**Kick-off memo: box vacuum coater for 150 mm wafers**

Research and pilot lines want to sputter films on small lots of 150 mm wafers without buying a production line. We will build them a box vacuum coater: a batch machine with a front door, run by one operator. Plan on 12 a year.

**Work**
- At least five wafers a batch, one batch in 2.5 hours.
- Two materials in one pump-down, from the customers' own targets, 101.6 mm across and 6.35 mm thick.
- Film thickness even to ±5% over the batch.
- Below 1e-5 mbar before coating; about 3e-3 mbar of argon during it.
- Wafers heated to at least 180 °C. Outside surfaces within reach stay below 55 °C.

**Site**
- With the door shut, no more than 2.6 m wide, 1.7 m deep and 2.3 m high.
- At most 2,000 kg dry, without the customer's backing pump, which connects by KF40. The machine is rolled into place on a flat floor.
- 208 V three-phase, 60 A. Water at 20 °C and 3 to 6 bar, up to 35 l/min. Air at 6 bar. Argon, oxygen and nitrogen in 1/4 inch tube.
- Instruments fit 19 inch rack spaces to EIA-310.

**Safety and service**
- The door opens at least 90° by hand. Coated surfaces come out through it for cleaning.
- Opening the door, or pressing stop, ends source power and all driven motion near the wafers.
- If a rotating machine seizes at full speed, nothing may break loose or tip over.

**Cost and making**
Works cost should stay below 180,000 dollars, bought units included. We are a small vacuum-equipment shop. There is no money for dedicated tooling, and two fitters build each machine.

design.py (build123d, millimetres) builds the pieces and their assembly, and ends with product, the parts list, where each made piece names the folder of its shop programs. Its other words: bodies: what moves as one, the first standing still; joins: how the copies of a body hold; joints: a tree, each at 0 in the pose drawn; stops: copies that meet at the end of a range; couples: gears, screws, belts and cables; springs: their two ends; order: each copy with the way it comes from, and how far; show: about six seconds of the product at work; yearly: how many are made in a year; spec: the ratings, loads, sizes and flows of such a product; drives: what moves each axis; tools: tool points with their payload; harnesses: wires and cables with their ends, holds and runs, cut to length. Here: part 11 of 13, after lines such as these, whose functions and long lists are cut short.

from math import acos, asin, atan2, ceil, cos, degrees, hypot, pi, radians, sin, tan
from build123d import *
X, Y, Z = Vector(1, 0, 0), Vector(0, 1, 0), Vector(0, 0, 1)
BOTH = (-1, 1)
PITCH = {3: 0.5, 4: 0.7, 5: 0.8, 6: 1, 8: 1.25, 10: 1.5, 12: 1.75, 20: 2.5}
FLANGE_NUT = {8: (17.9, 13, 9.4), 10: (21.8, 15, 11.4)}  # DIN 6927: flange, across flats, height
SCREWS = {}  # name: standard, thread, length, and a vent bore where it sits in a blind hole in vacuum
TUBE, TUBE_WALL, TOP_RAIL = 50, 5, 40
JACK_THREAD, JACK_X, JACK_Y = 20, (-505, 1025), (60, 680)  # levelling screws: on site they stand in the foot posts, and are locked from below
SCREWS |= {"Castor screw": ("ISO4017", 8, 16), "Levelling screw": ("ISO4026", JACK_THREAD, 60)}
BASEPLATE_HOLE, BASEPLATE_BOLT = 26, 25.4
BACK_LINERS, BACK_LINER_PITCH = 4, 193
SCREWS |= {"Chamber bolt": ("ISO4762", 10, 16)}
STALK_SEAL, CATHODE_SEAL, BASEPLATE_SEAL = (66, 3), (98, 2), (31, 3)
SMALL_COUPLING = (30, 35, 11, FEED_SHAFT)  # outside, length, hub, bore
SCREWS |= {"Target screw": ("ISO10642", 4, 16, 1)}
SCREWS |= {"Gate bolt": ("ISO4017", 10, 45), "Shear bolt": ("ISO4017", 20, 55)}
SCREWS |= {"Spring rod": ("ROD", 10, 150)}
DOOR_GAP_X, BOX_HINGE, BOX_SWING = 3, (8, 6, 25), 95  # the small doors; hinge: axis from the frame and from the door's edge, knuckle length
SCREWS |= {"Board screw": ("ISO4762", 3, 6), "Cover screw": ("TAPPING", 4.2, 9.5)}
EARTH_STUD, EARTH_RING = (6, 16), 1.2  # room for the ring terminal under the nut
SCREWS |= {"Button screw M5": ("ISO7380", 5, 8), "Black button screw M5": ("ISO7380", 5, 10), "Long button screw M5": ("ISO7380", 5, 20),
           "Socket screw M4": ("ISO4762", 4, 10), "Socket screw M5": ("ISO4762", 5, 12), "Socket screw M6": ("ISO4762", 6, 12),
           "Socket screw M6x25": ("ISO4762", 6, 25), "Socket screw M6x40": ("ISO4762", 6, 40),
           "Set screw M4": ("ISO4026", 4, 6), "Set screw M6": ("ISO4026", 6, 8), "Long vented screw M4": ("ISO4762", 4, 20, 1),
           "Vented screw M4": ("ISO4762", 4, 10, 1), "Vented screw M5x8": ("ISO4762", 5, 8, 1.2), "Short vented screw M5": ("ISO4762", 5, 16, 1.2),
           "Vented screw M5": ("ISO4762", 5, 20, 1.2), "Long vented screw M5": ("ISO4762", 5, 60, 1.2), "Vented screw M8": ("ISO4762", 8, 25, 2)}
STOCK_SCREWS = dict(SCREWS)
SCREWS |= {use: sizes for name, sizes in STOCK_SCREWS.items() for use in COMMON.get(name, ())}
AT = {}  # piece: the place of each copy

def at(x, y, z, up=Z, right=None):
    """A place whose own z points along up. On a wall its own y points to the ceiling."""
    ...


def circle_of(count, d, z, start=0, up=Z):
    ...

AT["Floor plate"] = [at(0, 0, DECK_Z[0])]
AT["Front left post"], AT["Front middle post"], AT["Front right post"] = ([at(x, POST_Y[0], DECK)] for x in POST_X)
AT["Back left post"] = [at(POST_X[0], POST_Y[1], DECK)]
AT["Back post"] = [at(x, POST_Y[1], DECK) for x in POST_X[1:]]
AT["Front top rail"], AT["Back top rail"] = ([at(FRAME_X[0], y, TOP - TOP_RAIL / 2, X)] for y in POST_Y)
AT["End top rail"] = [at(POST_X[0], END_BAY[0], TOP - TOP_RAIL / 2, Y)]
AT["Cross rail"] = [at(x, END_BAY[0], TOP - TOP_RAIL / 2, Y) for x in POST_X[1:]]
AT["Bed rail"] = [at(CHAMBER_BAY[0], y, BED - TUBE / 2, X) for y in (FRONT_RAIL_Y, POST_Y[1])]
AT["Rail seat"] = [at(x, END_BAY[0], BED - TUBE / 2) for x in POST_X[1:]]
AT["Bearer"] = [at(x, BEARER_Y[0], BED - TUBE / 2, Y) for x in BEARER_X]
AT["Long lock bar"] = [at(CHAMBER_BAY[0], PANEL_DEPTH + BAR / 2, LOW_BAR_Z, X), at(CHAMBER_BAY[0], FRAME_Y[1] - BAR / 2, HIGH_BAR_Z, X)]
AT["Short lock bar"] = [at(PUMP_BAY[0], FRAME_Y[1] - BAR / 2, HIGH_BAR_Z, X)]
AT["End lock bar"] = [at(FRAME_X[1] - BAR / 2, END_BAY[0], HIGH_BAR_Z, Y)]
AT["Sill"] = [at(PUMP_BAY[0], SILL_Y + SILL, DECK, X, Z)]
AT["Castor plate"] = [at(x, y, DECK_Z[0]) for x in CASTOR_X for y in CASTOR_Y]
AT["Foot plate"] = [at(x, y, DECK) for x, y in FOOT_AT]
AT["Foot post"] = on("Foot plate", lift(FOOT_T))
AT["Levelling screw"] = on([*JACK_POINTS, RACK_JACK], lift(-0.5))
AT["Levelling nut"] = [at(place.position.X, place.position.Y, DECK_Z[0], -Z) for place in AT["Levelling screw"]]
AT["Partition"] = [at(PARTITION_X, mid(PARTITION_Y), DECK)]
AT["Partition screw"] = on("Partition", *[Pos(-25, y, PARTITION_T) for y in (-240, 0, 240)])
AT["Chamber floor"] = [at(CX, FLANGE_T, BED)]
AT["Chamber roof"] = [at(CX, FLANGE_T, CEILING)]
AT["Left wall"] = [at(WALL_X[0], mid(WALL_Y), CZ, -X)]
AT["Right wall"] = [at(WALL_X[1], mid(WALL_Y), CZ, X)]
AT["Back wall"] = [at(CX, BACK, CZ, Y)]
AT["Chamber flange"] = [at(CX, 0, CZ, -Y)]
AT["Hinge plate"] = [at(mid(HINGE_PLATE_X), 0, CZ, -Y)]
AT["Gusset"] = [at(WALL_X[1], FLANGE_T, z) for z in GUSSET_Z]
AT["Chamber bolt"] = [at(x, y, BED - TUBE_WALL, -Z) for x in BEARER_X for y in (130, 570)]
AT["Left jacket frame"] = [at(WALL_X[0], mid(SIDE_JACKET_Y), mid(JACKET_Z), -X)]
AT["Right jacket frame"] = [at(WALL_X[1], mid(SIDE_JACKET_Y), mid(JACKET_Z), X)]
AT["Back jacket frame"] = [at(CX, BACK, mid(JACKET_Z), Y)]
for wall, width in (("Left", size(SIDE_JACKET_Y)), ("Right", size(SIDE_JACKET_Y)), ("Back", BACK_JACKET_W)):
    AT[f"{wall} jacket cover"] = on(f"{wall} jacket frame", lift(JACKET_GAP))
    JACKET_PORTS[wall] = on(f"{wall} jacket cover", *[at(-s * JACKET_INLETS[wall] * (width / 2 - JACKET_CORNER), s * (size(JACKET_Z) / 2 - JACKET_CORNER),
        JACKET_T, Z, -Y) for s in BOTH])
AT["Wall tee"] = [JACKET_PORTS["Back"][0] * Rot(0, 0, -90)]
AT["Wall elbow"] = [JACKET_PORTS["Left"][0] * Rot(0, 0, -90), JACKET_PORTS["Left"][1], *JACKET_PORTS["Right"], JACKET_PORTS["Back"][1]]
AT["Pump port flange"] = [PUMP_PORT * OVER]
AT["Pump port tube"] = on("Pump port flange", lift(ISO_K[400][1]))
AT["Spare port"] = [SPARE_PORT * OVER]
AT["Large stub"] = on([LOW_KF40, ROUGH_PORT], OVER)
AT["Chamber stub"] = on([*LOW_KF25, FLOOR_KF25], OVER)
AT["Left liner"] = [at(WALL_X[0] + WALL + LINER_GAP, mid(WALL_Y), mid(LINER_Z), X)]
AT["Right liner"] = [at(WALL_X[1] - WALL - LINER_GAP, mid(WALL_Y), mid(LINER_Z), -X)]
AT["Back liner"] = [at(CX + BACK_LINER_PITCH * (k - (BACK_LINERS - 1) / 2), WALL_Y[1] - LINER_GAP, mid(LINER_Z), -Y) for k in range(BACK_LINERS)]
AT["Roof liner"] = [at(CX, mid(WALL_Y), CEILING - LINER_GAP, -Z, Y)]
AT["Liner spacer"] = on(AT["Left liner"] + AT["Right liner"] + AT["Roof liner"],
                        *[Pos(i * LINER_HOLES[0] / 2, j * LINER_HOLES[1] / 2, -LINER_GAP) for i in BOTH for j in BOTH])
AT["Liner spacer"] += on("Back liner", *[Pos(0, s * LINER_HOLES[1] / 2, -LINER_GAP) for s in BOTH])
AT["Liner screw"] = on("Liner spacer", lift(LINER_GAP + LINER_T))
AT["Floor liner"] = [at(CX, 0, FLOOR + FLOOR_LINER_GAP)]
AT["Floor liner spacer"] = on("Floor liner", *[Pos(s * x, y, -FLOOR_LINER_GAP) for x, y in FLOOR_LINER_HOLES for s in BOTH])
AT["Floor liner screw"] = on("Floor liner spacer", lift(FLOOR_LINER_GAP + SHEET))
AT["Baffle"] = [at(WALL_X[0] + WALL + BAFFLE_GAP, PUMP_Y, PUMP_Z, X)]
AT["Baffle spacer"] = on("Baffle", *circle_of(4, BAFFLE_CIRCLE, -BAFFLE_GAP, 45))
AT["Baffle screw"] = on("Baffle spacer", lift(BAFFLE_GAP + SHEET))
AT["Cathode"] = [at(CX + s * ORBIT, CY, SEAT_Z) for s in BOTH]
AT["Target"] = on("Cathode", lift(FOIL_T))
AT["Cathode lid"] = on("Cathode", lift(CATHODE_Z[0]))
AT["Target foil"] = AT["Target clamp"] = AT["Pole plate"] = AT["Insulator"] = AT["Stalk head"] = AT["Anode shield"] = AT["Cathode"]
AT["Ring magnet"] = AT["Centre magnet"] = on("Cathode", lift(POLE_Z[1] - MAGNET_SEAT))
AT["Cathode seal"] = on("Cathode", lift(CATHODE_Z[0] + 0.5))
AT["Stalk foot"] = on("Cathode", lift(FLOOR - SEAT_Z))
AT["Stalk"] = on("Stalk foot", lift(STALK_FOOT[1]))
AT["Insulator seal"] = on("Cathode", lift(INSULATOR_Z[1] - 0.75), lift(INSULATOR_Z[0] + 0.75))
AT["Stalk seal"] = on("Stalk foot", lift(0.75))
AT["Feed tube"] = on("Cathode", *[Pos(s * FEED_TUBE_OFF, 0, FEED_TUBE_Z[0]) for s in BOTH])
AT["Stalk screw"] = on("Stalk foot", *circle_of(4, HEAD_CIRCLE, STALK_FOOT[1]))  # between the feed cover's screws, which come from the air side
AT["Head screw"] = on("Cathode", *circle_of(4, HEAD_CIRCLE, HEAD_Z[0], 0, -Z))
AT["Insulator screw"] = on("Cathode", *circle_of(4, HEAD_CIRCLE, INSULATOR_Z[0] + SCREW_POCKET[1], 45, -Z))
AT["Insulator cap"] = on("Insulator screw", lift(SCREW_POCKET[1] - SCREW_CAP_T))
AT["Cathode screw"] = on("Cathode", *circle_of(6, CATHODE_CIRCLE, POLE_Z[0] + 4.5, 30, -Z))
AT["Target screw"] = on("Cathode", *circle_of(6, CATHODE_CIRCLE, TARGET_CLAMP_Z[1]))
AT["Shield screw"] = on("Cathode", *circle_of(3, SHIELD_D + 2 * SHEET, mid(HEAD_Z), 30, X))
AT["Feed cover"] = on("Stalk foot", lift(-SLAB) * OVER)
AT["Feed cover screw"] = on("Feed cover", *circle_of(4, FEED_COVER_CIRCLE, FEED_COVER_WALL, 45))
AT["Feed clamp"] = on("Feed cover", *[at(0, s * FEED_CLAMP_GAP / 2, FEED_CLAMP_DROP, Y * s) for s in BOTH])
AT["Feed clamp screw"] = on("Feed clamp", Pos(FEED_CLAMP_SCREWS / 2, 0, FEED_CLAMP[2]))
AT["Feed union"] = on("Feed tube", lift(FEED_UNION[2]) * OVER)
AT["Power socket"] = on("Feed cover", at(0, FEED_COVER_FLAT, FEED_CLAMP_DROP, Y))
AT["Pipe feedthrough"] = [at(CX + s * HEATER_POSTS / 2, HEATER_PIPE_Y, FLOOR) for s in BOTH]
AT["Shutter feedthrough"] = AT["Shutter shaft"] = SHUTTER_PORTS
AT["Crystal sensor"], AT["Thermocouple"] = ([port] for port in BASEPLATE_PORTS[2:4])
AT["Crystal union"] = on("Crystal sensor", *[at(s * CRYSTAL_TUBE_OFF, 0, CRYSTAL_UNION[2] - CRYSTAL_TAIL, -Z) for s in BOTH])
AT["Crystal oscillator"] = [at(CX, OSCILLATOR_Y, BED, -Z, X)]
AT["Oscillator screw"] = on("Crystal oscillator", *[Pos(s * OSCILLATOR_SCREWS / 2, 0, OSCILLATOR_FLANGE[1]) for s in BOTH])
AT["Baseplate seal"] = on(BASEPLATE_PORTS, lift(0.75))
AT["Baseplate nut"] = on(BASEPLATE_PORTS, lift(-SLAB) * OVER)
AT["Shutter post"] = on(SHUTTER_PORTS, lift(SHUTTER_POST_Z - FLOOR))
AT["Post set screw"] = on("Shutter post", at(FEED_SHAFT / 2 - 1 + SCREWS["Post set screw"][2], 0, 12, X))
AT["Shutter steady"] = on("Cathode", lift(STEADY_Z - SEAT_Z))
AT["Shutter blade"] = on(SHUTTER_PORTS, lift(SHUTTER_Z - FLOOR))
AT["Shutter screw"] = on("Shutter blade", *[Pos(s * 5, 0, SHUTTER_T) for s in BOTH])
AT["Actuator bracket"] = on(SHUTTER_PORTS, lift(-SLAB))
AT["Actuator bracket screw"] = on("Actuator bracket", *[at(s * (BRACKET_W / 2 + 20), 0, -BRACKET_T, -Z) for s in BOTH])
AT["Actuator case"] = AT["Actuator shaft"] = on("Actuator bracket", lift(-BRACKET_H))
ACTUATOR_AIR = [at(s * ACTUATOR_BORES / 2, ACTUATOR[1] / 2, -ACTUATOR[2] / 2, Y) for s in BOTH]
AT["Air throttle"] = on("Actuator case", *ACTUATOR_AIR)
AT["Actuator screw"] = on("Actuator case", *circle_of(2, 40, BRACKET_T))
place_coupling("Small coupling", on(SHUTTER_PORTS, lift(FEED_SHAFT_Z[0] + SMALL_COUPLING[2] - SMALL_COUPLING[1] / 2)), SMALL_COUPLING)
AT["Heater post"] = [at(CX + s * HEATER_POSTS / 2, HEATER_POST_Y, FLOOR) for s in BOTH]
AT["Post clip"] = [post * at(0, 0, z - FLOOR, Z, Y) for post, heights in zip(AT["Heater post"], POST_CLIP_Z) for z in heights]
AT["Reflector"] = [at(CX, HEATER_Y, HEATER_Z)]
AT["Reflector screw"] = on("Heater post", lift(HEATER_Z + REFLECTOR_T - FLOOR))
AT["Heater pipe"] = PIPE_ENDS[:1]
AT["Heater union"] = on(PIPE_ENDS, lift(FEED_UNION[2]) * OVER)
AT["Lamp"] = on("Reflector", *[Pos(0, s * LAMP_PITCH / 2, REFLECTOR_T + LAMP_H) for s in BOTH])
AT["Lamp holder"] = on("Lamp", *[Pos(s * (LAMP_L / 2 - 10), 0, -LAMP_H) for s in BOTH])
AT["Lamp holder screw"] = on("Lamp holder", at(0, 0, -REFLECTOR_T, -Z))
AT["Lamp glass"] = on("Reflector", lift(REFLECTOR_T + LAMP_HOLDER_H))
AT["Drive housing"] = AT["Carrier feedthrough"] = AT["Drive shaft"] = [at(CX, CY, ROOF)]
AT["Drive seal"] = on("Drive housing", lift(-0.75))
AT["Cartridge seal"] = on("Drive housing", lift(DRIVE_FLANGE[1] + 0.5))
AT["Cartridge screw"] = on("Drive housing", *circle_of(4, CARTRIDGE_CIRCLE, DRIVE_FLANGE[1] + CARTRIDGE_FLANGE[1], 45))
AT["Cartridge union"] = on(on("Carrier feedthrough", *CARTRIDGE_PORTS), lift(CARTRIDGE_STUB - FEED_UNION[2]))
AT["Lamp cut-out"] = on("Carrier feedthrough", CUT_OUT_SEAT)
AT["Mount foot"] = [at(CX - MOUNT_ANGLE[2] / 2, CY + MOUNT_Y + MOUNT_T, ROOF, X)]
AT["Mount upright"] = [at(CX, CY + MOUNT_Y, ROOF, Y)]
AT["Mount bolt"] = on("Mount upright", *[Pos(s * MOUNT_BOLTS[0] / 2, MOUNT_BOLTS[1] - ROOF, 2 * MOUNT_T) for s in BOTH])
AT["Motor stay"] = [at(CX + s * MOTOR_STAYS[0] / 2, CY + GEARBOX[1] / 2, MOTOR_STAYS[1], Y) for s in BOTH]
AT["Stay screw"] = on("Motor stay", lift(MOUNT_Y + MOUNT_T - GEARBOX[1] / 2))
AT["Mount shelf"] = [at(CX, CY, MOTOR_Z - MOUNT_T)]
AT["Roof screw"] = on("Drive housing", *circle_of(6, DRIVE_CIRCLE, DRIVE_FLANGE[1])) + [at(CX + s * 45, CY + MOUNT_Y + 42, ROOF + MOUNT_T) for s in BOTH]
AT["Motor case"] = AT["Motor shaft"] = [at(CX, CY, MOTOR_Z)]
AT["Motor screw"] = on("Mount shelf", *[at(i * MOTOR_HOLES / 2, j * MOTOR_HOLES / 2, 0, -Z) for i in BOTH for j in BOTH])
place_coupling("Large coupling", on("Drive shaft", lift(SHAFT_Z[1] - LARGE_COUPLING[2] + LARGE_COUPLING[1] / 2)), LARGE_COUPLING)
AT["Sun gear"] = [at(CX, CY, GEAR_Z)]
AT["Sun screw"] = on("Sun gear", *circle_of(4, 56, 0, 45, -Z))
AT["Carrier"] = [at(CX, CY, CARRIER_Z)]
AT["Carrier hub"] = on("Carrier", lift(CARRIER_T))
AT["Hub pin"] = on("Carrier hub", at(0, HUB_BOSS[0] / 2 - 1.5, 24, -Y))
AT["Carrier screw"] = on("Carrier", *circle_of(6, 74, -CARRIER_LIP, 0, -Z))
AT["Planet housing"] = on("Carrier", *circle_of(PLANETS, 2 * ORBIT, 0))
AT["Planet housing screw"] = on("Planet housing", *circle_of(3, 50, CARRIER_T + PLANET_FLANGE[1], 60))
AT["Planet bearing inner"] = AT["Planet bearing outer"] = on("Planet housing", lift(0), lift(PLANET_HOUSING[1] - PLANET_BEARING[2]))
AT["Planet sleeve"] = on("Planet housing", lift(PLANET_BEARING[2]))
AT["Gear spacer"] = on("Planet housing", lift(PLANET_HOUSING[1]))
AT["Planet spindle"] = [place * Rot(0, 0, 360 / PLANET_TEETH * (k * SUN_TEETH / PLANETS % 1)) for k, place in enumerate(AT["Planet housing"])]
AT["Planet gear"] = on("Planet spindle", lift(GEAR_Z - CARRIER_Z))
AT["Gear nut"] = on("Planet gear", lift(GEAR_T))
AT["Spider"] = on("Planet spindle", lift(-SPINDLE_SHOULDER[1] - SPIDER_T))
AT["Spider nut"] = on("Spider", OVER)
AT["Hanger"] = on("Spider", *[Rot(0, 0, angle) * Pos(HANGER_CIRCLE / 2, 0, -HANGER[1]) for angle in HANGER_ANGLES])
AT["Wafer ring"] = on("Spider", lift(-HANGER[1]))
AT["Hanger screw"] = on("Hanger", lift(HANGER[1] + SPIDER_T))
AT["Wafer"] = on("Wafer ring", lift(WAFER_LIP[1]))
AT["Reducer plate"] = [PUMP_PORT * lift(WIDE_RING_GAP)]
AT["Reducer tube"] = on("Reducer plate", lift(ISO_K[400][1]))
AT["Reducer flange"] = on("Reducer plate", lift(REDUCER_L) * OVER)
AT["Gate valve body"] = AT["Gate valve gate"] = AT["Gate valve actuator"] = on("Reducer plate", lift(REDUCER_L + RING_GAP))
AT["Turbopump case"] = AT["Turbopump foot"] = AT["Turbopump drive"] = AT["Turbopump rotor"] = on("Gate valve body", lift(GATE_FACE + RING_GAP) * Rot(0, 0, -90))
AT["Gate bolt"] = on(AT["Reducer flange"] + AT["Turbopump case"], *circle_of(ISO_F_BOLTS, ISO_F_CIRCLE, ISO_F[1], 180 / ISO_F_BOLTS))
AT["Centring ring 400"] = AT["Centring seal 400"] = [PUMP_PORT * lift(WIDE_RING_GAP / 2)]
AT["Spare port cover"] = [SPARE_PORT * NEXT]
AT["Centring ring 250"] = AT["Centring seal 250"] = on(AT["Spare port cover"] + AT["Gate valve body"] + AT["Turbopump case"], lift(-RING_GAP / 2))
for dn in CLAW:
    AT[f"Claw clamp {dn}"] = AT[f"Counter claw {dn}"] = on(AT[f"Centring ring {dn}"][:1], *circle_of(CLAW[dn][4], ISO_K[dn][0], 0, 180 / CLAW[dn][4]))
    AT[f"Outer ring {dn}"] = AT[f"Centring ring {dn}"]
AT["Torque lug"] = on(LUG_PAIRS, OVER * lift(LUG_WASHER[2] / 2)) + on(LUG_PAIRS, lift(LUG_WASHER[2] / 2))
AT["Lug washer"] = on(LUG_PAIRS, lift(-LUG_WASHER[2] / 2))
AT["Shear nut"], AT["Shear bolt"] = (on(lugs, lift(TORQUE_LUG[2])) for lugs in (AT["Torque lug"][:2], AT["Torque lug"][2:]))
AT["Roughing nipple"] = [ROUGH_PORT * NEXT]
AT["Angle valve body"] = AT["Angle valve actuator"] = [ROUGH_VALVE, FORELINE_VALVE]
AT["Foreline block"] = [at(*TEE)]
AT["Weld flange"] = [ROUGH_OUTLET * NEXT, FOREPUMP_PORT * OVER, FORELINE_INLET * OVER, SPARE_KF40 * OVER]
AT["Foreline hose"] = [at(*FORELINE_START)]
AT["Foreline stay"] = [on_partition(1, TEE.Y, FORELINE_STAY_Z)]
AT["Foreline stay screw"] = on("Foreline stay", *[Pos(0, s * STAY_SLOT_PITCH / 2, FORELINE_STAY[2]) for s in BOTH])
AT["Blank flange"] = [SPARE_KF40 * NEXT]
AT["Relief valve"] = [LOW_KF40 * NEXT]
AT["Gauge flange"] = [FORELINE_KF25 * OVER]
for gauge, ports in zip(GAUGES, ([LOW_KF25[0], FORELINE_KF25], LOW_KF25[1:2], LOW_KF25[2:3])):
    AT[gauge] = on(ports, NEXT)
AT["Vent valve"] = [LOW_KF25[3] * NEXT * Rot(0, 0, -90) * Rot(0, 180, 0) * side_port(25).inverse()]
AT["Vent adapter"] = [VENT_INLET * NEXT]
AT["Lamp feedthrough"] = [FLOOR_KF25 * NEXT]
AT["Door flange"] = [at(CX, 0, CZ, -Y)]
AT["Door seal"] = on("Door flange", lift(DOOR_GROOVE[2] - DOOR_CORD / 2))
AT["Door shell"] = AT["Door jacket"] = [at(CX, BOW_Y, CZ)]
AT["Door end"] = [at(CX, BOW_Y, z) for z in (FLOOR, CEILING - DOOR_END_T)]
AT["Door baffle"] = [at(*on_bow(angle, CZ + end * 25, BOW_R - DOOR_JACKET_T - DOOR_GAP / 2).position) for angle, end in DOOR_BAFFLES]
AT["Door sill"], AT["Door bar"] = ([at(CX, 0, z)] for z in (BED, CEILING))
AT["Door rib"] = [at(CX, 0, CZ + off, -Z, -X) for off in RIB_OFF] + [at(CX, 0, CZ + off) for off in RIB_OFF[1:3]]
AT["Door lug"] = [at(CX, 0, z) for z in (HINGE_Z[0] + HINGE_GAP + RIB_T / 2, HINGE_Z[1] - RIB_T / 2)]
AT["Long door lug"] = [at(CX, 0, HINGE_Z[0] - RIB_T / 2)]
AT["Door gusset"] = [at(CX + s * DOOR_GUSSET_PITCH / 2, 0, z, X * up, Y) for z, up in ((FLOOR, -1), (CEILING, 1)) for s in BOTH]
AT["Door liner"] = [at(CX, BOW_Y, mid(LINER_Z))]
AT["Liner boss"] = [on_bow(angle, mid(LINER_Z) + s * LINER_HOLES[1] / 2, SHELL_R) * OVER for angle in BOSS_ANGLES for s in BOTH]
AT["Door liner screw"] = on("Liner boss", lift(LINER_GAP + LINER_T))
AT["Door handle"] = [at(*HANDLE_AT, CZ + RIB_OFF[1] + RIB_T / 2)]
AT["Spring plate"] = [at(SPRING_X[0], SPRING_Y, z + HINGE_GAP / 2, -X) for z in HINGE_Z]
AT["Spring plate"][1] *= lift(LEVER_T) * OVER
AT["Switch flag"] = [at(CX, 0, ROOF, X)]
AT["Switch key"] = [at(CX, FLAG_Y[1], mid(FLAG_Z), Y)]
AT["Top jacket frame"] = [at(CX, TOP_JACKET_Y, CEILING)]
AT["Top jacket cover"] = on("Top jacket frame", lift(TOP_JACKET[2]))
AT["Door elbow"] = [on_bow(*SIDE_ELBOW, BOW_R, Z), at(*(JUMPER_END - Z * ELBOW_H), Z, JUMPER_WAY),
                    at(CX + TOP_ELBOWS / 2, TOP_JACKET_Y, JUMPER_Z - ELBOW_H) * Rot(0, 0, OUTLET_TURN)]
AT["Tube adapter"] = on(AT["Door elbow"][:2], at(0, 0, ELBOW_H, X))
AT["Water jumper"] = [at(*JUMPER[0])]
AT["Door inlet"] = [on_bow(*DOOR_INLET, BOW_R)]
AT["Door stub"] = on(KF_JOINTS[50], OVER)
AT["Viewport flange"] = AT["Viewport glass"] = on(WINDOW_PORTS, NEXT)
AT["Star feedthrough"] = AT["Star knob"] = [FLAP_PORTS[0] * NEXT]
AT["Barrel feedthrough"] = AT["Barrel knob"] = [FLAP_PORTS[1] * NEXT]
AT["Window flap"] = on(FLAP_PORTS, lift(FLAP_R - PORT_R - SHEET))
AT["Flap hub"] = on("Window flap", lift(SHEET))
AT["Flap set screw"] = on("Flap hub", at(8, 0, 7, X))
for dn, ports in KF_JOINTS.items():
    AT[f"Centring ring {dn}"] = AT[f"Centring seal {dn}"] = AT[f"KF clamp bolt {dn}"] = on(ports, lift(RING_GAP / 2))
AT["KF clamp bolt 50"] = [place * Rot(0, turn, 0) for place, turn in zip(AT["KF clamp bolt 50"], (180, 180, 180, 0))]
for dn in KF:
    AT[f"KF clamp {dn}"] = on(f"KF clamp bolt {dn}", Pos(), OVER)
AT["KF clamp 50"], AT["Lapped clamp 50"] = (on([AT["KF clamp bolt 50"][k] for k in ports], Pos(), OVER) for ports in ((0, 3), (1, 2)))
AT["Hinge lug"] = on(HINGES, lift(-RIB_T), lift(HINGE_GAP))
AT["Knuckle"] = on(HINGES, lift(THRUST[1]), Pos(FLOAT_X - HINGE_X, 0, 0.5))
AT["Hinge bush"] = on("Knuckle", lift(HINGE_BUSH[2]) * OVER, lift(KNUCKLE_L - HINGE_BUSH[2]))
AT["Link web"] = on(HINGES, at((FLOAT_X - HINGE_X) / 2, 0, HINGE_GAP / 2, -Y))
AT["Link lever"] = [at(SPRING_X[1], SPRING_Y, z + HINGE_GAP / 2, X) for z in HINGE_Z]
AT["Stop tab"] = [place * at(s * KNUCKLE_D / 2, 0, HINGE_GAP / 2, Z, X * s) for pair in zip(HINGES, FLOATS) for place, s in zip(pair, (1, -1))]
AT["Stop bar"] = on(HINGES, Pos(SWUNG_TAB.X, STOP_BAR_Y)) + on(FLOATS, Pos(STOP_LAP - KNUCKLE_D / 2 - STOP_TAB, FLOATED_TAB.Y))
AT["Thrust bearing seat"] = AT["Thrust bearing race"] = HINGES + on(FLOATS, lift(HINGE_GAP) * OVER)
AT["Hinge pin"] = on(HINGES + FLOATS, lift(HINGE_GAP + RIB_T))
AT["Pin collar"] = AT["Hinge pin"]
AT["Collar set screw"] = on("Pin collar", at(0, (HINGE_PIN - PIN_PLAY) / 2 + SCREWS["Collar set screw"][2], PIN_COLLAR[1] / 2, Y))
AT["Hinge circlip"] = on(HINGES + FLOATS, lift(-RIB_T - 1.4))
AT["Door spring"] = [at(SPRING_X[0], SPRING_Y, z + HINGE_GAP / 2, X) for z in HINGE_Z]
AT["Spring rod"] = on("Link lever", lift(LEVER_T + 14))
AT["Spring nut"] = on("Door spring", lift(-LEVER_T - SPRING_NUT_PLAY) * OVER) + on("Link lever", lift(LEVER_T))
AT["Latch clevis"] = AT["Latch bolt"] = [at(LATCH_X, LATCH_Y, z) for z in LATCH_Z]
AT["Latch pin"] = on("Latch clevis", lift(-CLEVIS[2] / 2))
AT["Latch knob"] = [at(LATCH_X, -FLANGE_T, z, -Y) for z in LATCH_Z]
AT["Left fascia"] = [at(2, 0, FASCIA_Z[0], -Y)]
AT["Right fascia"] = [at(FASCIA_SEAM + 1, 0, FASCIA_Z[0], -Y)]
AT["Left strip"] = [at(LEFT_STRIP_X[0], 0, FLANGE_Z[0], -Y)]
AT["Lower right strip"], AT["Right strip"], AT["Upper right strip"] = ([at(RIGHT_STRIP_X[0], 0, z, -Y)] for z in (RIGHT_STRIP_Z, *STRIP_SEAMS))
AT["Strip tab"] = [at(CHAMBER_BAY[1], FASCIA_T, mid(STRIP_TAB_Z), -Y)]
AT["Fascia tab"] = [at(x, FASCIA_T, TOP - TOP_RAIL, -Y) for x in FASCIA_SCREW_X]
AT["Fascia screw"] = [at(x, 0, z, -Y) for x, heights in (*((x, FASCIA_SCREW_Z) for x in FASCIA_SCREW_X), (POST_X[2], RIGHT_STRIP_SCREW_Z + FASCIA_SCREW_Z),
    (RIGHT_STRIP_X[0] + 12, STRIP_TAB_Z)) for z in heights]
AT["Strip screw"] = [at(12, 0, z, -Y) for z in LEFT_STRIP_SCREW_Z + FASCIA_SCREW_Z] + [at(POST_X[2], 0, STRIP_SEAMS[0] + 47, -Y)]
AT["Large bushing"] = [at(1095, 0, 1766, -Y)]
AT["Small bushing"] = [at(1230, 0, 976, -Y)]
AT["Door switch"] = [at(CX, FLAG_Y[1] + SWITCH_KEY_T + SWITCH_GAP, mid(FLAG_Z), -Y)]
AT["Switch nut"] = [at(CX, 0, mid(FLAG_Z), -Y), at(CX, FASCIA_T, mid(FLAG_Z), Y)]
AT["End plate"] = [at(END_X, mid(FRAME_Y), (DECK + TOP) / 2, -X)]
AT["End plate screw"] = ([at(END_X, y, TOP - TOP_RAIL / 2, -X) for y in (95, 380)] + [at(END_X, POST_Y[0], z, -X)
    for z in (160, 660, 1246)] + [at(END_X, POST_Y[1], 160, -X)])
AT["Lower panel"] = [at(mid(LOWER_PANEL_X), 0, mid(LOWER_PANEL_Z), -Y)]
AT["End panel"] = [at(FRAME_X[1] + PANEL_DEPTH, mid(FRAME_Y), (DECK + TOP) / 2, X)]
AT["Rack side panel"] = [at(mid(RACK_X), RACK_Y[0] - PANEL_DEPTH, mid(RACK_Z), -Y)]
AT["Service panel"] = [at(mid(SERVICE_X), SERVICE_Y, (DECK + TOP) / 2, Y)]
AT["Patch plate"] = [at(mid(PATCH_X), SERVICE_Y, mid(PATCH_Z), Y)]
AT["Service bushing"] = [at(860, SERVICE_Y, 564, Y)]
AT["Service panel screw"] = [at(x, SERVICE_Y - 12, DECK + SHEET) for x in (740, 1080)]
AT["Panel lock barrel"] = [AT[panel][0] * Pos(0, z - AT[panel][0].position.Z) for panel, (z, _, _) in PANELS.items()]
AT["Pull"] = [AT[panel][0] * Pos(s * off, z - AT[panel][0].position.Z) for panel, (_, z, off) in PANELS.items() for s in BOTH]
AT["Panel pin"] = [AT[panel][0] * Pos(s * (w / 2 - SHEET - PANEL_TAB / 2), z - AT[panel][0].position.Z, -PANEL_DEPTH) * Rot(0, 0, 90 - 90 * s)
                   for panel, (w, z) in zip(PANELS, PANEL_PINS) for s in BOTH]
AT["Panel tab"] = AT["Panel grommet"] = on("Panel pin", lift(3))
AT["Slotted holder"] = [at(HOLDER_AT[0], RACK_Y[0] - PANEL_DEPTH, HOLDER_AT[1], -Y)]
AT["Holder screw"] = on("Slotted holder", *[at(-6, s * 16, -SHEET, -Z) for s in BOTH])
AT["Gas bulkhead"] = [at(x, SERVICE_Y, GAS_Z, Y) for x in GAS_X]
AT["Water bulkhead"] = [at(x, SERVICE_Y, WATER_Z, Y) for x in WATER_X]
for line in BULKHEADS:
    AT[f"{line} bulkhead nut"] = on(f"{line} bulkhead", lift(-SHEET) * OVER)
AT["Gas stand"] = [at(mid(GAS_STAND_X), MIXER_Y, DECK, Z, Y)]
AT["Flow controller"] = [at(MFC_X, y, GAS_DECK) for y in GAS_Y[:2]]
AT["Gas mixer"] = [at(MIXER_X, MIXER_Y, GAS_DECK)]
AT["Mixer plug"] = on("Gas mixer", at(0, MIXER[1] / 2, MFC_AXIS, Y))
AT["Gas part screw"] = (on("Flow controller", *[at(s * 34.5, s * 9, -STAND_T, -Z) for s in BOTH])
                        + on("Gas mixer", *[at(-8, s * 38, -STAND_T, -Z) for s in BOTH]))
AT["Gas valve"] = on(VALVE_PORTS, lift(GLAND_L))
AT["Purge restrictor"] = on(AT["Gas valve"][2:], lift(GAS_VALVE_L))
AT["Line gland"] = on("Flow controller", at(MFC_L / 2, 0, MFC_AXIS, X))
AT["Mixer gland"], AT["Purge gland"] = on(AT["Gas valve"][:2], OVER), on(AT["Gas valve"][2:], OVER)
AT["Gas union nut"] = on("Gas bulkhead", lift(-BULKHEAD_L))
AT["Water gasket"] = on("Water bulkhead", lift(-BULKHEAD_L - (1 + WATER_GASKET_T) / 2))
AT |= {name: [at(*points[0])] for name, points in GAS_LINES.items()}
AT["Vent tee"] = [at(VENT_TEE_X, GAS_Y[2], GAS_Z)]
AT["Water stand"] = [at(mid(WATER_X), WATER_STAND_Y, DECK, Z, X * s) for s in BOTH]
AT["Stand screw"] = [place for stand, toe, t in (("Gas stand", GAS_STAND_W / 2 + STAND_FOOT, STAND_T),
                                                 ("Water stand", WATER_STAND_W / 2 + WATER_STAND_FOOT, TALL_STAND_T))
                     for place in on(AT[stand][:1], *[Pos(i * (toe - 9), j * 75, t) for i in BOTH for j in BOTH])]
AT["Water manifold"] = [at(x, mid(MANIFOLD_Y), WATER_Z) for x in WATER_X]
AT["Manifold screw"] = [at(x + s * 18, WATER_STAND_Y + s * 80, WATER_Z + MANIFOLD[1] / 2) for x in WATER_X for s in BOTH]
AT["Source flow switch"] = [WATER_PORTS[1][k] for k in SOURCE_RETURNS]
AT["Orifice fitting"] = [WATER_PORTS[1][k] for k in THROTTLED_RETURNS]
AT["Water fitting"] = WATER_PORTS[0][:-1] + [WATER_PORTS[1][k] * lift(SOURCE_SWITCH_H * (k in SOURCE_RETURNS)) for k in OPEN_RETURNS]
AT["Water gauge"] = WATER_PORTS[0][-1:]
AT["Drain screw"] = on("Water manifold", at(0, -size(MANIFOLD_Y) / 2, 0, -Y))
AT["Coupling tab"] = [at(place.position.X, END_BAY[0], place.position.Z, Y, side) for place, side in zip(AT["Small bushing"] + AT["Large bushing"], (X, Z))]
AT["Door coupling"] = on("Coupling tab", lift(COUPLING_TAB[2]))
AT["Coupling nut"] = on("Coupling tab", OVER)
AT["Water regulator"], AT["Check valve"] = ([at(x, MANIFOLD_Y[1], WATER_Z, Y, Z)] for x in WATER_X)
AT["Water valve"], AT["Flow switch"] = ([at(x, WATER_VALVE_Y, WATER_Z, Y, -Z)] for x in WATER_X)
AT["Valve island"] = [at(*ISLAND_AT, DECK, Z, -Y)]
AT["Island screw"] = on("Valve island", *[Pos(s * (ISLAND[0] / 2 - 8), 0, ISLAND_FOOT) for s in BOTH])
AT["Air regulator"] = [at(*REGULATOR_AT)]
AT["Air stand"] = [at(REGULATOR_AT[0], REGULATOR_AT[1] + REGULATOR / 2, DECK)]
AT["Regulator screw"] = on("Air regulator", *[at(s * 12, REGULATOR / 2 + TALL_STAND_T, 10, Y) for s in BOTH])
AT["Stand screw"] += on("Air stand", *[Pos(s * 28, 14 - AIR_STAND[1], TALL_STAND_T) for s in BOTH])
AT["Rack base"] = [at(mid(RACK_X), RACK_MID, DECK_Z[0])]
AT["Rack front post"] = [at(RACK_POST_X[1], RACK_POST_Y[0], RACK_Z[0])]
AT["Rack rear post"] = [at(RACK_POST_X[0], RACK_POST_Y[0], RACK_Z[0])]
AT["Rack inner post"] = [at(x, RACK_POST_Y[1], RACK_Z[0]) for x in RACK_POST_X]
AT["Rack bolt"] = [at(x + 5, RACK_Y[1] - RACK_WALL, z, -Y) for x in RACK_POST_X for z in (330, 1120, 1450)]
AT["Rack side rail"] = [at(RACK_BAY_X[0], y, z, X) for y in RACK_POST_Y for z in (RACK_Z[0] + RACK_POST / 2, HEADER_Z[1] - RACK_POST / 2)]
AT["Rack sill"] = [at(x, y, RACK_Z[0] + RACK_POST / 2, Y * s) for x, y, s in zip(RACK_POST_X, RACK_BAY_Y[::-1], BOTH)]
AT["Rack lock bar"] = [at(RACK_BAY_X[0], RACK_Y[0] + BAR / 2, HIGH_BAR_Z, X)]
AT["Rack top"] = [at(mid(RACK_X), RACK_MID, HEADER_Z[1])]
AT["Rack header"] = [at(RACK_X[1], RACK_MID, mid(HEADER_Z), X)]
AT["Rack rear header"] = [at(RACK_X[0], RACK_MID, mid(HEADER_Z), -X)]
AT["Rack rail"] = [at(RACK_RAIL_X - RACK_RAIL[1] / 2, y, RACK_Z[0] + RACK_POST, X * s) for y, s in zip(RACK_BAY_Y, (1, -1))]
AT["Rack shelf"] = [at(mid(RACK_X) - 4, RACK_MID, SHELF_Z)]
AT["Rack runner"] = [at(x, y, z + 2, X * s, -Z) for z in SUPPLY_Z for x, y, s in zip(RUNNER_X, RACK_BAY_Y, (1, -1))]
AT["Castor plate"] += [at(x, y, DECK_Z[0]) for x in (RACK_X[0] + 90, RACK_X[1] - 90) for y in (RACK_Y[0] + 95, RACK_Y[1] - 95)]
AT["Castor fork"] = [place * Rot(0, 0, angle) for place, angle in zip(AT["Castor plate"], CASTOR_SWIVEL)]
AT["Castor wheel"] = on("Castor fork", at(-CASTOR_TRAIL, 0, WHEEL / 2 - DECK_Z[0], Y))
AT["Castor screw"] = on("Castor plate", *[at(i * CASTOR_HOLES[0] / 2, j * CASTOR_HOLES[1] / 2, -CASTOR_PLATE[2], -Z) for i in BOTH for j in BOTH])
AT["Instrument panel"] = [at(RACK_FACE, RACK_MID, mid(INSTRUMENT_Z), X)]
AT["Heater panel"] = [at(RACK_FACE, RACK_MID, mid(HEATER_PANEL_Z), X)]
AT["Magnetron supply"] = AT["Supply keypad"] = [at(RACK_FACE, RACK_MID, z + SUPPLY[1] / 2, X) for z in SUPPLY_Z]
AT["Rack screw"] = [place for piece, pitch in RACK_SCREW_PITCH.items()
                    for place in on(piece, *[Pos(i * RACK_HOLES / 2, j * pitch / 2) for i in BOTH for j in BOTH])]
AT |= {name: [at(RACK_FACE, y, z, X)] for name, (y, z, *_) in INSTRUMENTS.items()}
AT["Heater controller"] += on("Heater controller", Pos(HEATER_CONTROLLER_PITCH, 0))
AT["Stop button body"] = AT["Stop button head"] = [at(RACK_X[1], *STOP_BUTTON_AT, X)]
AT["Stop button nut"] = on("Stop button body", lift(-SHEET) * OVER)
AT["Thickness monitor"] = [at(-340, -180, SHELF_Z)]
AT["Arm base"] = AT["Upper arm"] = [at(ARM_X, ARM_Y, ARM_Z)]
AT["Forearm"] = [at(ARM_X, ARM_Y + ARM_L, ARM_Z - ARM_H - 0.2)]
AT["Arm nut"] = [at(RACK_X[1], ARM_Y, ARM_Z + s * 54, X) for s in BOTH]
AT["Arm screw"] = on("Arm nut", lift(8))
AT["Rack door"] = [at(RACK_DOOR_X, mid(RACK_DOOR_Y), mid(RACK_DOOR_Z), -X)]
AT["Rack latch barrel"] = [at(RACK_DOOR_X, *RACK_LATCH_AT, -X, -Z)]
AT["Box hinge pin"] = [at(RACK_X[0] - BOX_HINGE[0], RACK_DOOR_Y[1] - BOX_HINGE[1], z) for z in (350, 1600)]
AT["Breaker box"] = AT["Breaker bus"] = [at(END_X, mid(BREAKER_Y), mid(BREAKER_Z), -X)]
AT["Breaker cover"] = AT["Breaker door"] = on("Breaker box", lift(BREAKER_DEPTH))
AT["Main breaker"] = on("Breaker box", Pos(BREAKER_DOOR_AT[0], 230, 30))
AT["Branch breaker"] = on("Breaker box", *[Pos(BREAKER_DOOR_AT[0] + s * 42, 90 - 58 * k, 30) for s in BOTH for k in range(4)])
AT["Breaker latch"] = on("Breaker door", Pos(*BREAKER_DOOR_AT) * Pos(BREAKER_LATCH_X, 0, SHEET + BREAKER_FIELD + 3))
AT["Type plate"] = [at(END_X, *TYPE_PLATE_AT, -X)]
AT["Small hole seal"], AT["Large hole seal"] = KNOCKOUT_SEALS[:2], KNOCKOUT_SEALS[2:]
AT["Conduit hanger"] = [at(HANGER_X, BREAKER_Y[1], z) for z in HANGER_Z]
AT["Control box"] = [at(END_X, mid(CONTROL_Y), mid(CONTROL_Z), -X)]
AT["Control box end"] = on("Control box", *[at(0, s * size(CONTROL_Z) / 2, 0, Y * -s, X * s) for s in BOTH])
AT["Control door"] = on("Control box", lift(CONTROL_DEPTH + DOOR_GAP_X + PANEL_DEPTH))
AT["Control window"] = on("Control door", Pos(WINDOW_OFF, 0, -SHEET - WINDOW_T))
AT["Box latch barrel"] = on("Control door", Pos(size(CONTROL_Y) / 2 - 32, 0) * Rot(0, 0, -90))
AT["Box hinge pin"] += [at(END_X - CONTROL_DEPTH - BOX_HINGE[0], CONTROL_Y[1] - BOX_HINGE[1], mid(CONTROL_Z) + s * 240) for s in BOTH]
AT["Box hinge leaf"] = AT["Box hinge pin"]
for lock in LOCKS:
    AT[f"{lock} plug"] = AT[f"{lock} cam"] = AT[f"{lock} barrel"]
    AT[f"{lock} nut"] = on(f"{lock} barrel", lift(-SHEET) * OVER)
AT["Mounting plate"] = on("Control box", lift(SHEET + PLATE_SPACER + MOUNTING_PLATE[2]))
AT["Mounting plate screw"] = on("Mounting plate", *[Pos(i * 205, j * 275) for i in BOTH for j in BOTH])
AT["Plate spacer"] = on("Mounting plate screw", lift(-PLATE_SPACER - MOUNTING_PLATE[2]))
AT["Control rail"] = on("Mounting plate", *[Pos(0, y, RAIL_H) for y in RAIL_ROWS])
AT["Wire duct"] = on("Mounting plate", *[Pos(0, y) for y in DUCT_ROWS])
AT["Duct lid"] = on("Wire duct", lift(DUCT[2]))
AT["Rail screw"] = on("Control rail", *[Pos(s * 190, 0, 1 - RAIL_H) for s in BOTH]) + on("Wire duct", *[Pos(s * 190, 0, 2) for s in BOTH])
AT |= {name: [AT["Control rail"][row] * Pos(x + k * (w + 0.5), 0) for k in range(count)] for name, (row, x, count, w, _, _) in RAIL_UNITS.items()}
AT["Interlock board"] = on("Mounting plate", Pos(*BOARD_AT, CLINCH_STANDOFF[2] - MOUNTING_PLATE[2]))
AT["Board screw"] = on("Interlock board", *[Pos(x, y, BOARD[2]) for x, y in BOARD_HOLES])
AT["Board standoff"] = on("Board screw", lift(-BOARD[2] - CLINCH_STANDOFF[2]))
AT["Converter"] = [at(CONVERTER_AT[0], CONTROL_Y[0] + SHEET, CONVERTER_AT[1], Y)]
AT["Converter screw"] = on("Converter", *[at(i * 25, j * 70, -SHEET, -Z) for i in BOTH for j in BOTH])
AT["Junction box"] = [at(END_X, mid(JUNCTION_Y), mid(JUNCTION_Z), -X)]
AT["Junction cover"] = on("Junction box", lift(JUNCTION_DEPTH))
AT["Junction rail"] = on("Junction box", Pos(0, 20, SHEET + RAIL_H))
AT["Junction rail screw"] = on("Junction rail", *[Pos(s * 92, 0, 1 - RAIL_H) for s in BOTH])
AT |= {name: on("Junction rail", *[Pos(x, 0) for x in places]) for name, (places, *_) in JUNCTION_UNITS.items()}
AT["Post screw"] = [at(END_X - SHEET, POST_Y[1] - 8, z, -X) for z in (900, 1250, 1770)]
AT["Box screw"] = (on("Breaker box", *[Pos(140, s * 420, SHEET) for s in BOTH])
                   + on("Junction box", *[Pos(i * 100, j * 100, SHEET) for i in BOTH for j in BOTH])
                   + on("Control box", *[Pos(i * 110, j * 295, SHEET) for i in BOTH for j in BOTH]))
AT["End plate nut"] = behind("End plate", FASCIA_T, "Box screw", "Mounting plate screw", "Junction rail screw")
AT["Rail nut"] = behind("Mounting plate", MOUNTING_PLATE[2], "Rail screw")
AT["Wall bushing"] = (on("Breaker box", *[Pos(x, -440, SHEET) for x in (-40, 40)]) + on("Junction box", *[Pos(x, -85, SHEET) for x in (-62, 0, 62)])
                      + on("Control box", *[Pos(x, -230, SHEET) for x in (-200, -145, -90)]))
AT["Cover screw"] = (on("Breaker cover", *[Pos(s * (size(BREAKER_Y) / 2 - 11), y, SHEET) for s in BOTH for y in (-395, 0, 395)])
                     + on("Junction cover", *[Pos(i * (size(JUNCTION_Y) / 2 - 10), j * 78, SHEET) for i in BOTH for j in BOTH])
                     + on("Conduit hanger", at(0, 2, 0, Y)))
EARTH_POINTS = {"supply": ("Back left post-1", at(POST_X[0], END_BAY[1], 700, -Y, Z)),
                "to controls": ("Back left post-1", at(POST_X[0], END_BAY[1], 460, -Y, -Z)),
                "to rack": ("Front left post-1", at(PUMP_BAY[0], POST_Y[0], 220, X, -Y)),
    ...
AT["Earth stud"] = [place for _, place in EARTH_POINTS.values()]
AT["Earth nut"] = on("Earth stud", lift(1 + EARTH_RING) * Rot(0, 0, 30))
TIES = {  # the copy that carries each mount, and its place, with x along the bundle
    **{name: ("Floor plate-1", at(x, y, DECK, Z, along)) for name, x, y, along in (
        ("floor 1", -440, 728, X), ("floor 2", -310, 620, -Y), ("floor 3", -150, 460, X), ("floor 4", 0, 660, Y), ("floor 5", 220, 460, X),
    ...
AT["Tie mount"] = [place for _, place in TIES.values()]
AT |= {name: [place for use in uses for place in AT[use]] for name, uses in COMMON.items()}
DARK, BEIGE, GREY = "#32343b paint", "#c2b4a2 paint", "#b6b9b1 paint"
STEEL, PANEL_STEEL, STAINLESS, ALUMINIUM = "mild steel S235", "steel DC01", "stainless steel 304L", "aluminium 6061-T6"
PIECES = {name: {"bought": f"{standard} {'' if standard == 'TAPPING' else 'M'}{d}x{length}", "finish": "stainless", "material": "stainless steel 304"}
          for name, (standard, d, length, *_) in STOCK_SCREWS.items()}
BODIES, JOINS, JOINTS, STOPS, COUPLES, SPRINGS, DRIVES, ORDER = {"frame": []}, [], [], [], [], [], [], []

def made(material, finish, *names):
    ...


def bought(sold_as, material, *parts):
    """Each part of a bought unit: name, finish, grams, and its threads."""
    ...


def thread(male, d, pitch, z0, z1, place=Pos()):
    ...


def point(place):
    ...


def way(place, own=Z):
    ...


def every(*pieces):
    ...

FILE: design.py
def share(k, count, *pieces):
    """The copies that belong to the k-th of so many like groups."""
    return [copy for piece in pieces for copy in every(piece)[k * len(AT[piece]) // count:(k + 1) * len(AT[piece]) // count]]


def copies(name):
    return name if isinstance(name, list) else every(name) if name in AT else [name]


def place_of(copy):
    piece, _, number = copy.rpartition("-")
    return AT[piece][int(number) - 1]


def join(kind, first, *others):
    """Joins copies in turn; where one piece has more copies, they are shared out evenly."""
    for other in others:
        a, b = copies(first), copies(other)
        count = max(len(a), len(b))
        JOINS.extend([b[k * len(b) // count], a[k * len(a) // count], kind] for k in range(count))


def fit(name, travel, side=None, own=Z, also=()):
    """Steps that bring copies in from a side, or along their own axis; also: the other parts of the same unit."""
    steps = {}
    for copy in copies(name):
        steps.setdefault(tuple(side or way(place_of(copy), own)), []).extend([copy, *(f"{part}-{copy.rpartition('-')[2]}" for part in also)])
    return [{"put": put, "from": list(side), "travel": travel} for side, put in steps.items()]


def lead(name, *moves, also=()):
    """Steps that bring each copy in by several moves, given from its place outward."""
    return [{"put": [copy, *(f"{part}-{copy.rpartition('-')[2]}" for part in also)], "path": [list(move) for move in moves]} for copy in copies(name)]


def drive_in(*screws, room=2):
    return [step for screw in screws for step in fit(screw, SCREWS[copies(screw)[0].rpartition("-")[0]][2] + room)]


def reach_in(name, *moves):
    """As lead, with the moves in each copy's own coordinates."""
    return [{"put": [copy], "path": [way(place_of(copy), move) for move in moves]} for copy in copies(name)]


def singly(steps):
    return [{**step, "put": [copy]} for step in steps for copy in step["put"]]


def first(*names):
    return [{"put": [copies(name)[0] for name in names]}]


def group(name, steps, *moves):
    """A sub-assembly that is built aside and then brought in."""
    return [{"group": name, "steps": steps}, {"put": ["@" + name], "path": [list(move) for move in moves]}]


def hinge(name, on_body, members, place, span=None, own=Z, **more):
    """A body and its joint about an axis of the place; a hinge, unless another type is given."""
    BODIES[name] = members
    JOINTS.append({"name": name, "type": "hinge", "on": on_body, "moves": name, "at": point(place), "axis": way(place, own),
                   **({"range": list(span)} if span else {}), **more})


def earth_on(*pieces):
    """The earth studs of these pieces, then their nuts."""
    return [f"Earth {part}-{k + 1}" for part in ("stud", "nut") for k, (copy, _) in enumerate(EARTH_POINTS.values()) if copy.rpartition("-")[0] in pieces]


def studs_on(*pieces):
    return singly(fit(earth_on(*pieces), 20))


def ties_on(*pieces):
    return singly(fit([f"Tie mount-{k + 1}" for k, (copy, _) in enumerate(TIES.values()) if copy.rpartition("-")[0] in pieces], 20))


def hang(name, steps):
    """A small door, built aside and lowered onto its hinge pins."""
    return group(name, steps, Z * (BOX_HINGE[2] + 1), Y * 22, X * -90)


for name, (standard, d, length, *vent) in STOCK_SCREWS.items():
    if vent:
        PIECES[name] |= {"bought": f"vented vacuum screw M{d}x{length}, head to {standard}",
                         "threads": [thread(True, d, PITCH[d], -1.12 * d if standard == "ISO10642" else 0, -length)]}
PIECES["Black button screw M5"] |= {"material": "bolt steel 23MnB4", "finish": "blackened steel"}
bought("earthing weld stud M6 x 16, flange 13, stainless A2", "stainless steel 304",
       ("Earth stud", "stainless", 4, thread(True, 6, PITCH[6], 2, EARTH_STUD[1])))
PIECES["Earth nut"] = {"bought": "ISO4032 M6", "material": "stainless steel 304", "finish": "stainless"}
join("weld", [copy for copy, _ in EARTH_POINTS.values()], "Earth stud")  # stud welds, masked from the paint


# ---- Frame
POSTS = ("Front left post", "Front middle post", "Front right post", "Back left post", "Back post")
made(STEEL, DARK, "Floor plate", *POSTS, "Front top rail", "Back top rail", "End top rail", "Cross rail", "Bed rail", "Bearer", "Long lock bar",
     "Short lock bar", "End lock bar", "Sill", "Foot plate", "Foot post", "Partition", "Rail seat")
PIECES["Levelling nut"] = {"bought": f"ISO4035 M{JACK_THREAD}", "material": "zinc steel", "finish": "zinc steel"}
bought("low swivel castor with solid steel wheel 80 x 45, plate 115 x 100, 900 kg", "steel", ("Castor plate", "zinc steel", 650),
       ("Castor fork", "zinc steel", 850), ("Castor wheel", "blackened steel", 1700))
join("weld", "Floor plate", *POSTS, "Sill")  # MIG
join("weld", "Front top rail", *POSTS[:3], "End top rail", "Cross rail", "Fascia tab")
join("weld", "Back top rail", *POSTS[3:], "End top rail", "Cross rail")
for post in ("Front middle post", "Front right post"):
    join("weld", post, "Bed rail-1", "Long lock bar-1")
join("weld", "Rail seat", every(*POSTS[1:3]), "Bed rail-1")
join("weld", "Back post", "Bed rail-2", "Long lock bar-2")
join("weld", "Bearer", "Bed rail-1", "Bed rail-2")
join("weld", "Short lock bar", "Back left post", "Back post-1")
join("weld", "End lock bar", "Front right post", "Back post-2")
join("weld", "Front right post", "Strip tab")
join("weld", every("Front right post", "Front top rail"), "Coupling tab")
join("weld", "Foot plate", "Foot post")
join("rests", "Floor plate", "Foot plate")
ORDER += first("Floor plate") + fit(every(*POSTS), 50, Z) + fit(every("Sill", "Rail seat"), 60, Y) + fit(["Bed rail-1", "Long lock bar-1"], 100, -Y)
ORDER += fit(["Bed rail-2", "Long lock bar-2", "Short lock bar-1"], 100, Y)
ORDER += fit("Bearer", 80, Z) + fit("End lock bar", 60, X) + fit(every("Front top rail", "Back top rail"), 60, Z)
ORDER += fit(every("End top rail", "Cross rail"), 60, Z) + fit(every("Fascia tab", "Strip tab"), 30, -Y)
ORDER += fit(every("Panel pin")[:4], 20) + lead("Coupling tab-1", Y * 20, X * 200) + lead("Coupling tab-2", Y * 20, Z * 200) + studs_on(*POSTS, "Bearer")
ORDER += fit("Door coupling", 40) + fit("Coupling nut", 60)


def castors_on(k):
    screws = [step for n, copy in enumerate(share(k, 2, "Castor screw")) for step in lead(copy, Z * -18, X * 70 * BOTH[n % 4 // 2])]
    return fit(share(k, 2, "Castor plate"), 30, -Z, also=["Castor fork", "Castor wheel"]) + screws


def jacks_in(part):
    return drive_in(every("Levelling screw")[part]) + fit(every("Levelling nut")[part], 55)


ORDER += castors_on(0) + jacks_in(slice(-1)) + ties_on("Floor plate", *POSTS, "Cross rail", "Bed rail", "Bearer")
for n, (fork, wheel) in enumerate(zip(every("Castor fork"), every("Castor wheel")), 1):
    hinge(f"castor {n}", "frame", [fork], place_of(fork))
    hinge(f"castor wheel {n}", f"castor {n}", [wheel], place_of(wheel))


# ---- Chamber
WALLS = ("Left wall", "Right wall", "Back wall")
JACKET_FRAMES, JACKET_COVERS = (tuple(f"{wall} jacket {part}" for wall in ("Left", "Right", "Back")) for part in ("frame", "cover"))
made(STAINLESS, "stainless", "Chamber floor", "Chamber roof", *WALLS, "Chamber flange", "Hinge plate", "Gusset", *JACKET_FRAMES, *JACKET_COVERS,
     "Pump port flange", "Pump port tube", "Large stub", "Small stub", "Left liner", "Right liner", "Back liner", "Roof liner", "Floor liner", "Baffle")
bought("vacuum flange with weld stub ISO-K250, 125 long", STAINLESS, ("Spare port", "stainless", 4100))
bought("compression weld elbow, 10 mm tube", "stainless steel 316", ("Wall elbow", "stainless", 130))
bought("compression weld branch tee, 10 mm tube", "stainless steel 316", ("Wall tee", "stainless", 185))
bought("compression weld elbow, 1/2 inch tube", "stainless steel 316", ("Door elbow", "stainless", 130))
bought("spacer sleeve 5.3 x 10 x 10", "stainless steel 304", ("Short spacer", "stainless", 4.5))
bought("spacer sleeve 5.3 x 10 x 50", "stainless steel 304", ("Long spacer", "stainless", 22))
for slab in ("Chamber floor", "Chamber roof"):  # TIG, sealed inside and stitched outside
    join("weld", slab, *WALLS, "Chamber flange")
join("weld", "Back wall", *WALLS[:2], "Spare port", "Large stub-1", every("Small stub")[:4])
join("weld", "Chamber flange", *WALLS[:2], "Hinge plate", "Latch clevis")
join("weld", "Gusset", "Right wall", "Hinge plate")
join("weld", "Hinge lug", "Hinge plate", share(0, 2, "Stop bar"))
join("weld", "Left wall", "Pump port tube", "Large stub-2")
join("weld", "Pump port tube", "Pump port flange", "Left jacket cover")
join("weld", "Chamber floor", "Small stub-5")
join("weld", "Spare port", "Back jacket cover")
join("weld", every(*JACKET_FRAMES), every(*WALLS), every(*JACKET_COVERS))  # the covers round their rims, and by laser through to each baffle
join("weld", every(*JACKET_COVERS), every("Wall elbow", "Wall tee"))
ORDER += group("chamber", first("Chamber floor") + fit("Back wall", 30, Z) + fit(every(*WALLS[:2]), 40) + fit("Chamber roof", 30) + fit("Chamber flange", 30)
               + fit("Hinge plate", 30, X) + fit("Gusset", 30, Y) + fit("Hinge lug", 30, -Y) + fit(share(0, 2, "Stop bar"), 30, -X)
               + fit("Latch clevis", 60, -X) + fit(every("Large stub", "Chamber stub"), 40, own=-Z) + fit(every(*JACKET_FRAMES), 30)
               + fit(every(*JACKET_COVERS), 30)
               + fit(every("Pump port tube", "Spare port"), 60, own=-Z) + fit("Pump port flange", 30, -X) + fit(every("Wall elbow", "Wall tee"), 30)
               + fit(share(0, 2, "Torque lug"), 20, own=X) + studs_on("Chamber floor")
               + ties_on("Back wall", "Chamber roof", *JACKET_COVERS), Y * -30, Z * 40, Y * -850)
ORDER += drive_in("Chamber bolt", room=TUBE)


def liner_in(liner, spacers, lift_off):
    """Its spacers are tack-welded on, so that it comes out through the door as one piece."""
    join("weld", spacers, liner)
    return group(liner.lower(), first(liner) + fit(spacers, 20, own=-Z), Vector(way(place_of(copies(liner)[0]))) * lift_off, Y * -700)


for k, name in enumerate(("Left liner", "Right liner")):
    ORDER += liner_in(name, share(k, 5, "Liner spacer"), 40) + drive_in(share(k, 5, "Liner screw"), room=12)
for k, strip in enumerate(every("Back liner")):
    spacers, screws = (every(piece)[-2 * BACK_LINERS:][2 * k:2 * k + 2] for piece in ("Liner spacer", "Liner screw"))
    ORDER += liner_in(strip, spacers, 40) + drive_in(screws, room=12)
ORDER += liner_in("Baffle", "Baffle spacer", 20) + drive_in("Baffle screw")


# ---- Magnetrons, shutters, lamps and crystal
def o_ring(seal, *names):
    PIECES.update({name: {"bought": f"ORING {seal[0]}x{seal[1]}", "material": "rubber FKM", "finish": "black rubber"} for name in names})


def lock_nut(name, d, grams):
    bought(f"all-metal self-locking flange nut DIN 6927 M{d}", "stainless steel 316",
           (name, "stainless", grams, thread(False, d, PITCH[d], 0, FLANGE_NUT[d][2])))


def coupling(name, sold_as, sizes, grams):
    outside, _, hub, shaft = sizes
    d = SCREWS[f"{name} screw"][1]
    bought(sold_as, "steel", (f"{name} hub", "steel", grams, thread(False, d, PITCH[d], shaft / 2, outside / 2, at(0, 0, hub / 2, X))))
    bought(sold_as, "polyurethane rubber", (f"{name} spider", "red", grams / 20))


made("copper OFHC", "copper", "Cathode", "Cathode lid", "Feed clamp", "Reflector")
made(ALUMINIUM, "aluminium", "Feed cover")
made("stainless steel 430", "stainless", "Pole plate")
made("PEEK", "#b9a888 plastic", "Insulator", "Insulator cap")
made(STAINLESS, "stainless", "Target clamp", "Stalk head", "Stalk", "Stalk foot", "Feed tube", "Anode shield", "Shutter post", "Shutter steady",
     "Shutter blade", "Actuator bracket", "Heater post", "Heater pipe")
bought("sputter target 101.6 x 6.35, aluminium 99.99", "aluminium", ("Target", "aluminium", 139))
bought("graphite heat-transfer foil, disc 101.6 x 0.2", "graphite", ("Target foil", "#3a3a3c plastic", 2))
bought("ring magnet NdFeB N42SH 90 x 70 x 15, nickel plated", "NdFeB", ("Ring magnet", "nickel", 283))
bought("disc magnet NdFeB N42SH 22 x 15, nickel plated", "NdFeB", ("Centre magnet", "nickel", 43))
o_ring(CATHODE_SEAL, "Cathode seal")
o_ring(STALK_SEAL, "Magnetron seal")
o_ring(BASEPLATE_SEAL, "Baseplate seal")
BASEPLATE_THREAD = thread(True, BASEPLATE_BOLT, 1.814, -20, -50)
bought("rotary vacuum feedthrough, magnetic fluid, baseplate bolt 25.4, shaft 10", "stainless steel 304",
       ("Shutter feedthrough", "stainless", 310, BASEPLATE_THREAD), ("Shutter shaft", "stainless", 70))
bought("quartz crystal thickness sensor, water cooled, baseplate bolt 25.4", "stainless steel 304", ("Crystal sensor", "stainless", 620, BASEPLATE_THREAD))
bought("remote oscillator for a 6 MHz thickness crystal, flanged case, fed through its coax", "aluminium and electronics",
       ("Crystal oscillator", "aluminium", 60))
bought("thermocouple feedthrough, duplex type K, sheath 3 x 670, baseplate bolt 25.4", "stainless steel 304",
       ("Thermocouple", "stainless", 420, BASEPLATE_THREAD))
bought("compression feedthrough for 8 mm tube, FKM O-ring, baseplate bolt 25.4", "stainless steel 304",
       ("Pipe feedthrough", "stainless", 350, BASEPLATE_THREAD))
bought("feedthrough nut 1-14 UNS", "stainless steel 304", ("Baseplate nut", "stainless", 48, thread(False, BASEPLATE_BOLT, 1.814, 0, 10)))
bought("pneumatic rotary actuator 20, twin rack, 90 degrees, 1.8 N m at 5 bar, air cushions 0.12 J, adjustable stops, end switches", "aluminium",
       ("Actuator case", "aluminium", 480, *[thread(False, 4, 0.7, 0, -9, p) for p in circle_of(2, 40, 0)],
        *[thread(False, 5, PITCH[5], 0, -6, p) for p in ACTUATOR_AIR]), ("Actuator shaft", "steel", 30))
bought("one-way exhaust throttle, swivel elbow M5 to 6 mm push-in", "brass, nickel plated", ("Air throttle", "nickel", 12, thread(True, 5, PITCH[5], 0, -4)))
coupling("Small coupling", "jaw coupling with set screw hubs, 30 x 35, both bores 10, 12.5 N m", SMALL_COUPLING, 63)
bought("quartz halogen heater lamp 1000 W 208 V, 355 long, flat ceramic ends", "quartz glass", ("Lamp", "clear", 41))
bought("ceramic lamp holder with spring clip", "ceramic", ("Lamp holder", "white", 30, thread(False, 4, 0.7, 0, 11)))
bought("spring clip for a 25 mm rod, with ceramic eye", "stainless spring steel 301", ("Post clip", "stainless", 8))
bought("fused quartz pane 380 x 130 x 3", "quartz glass", ("Lamp glass", "clear", 326))
bought("bimetal thermal cut-out 50 C, 250 V 16 A, manual reset, M4 stud", "ceramic", ("Lamp cut-out", "white", 12, thread(True, 4, PITCH[4], 0, -7)))
bought("push-in reducing union, 8 to 10 mm tube", "acetal (POM)", ("Water union", "grey plastic", 12))
bought("push-in reducing union, 6 to 10 mm tube", "acetal (POM)", ("Crystal union", "grey plastic", 10))
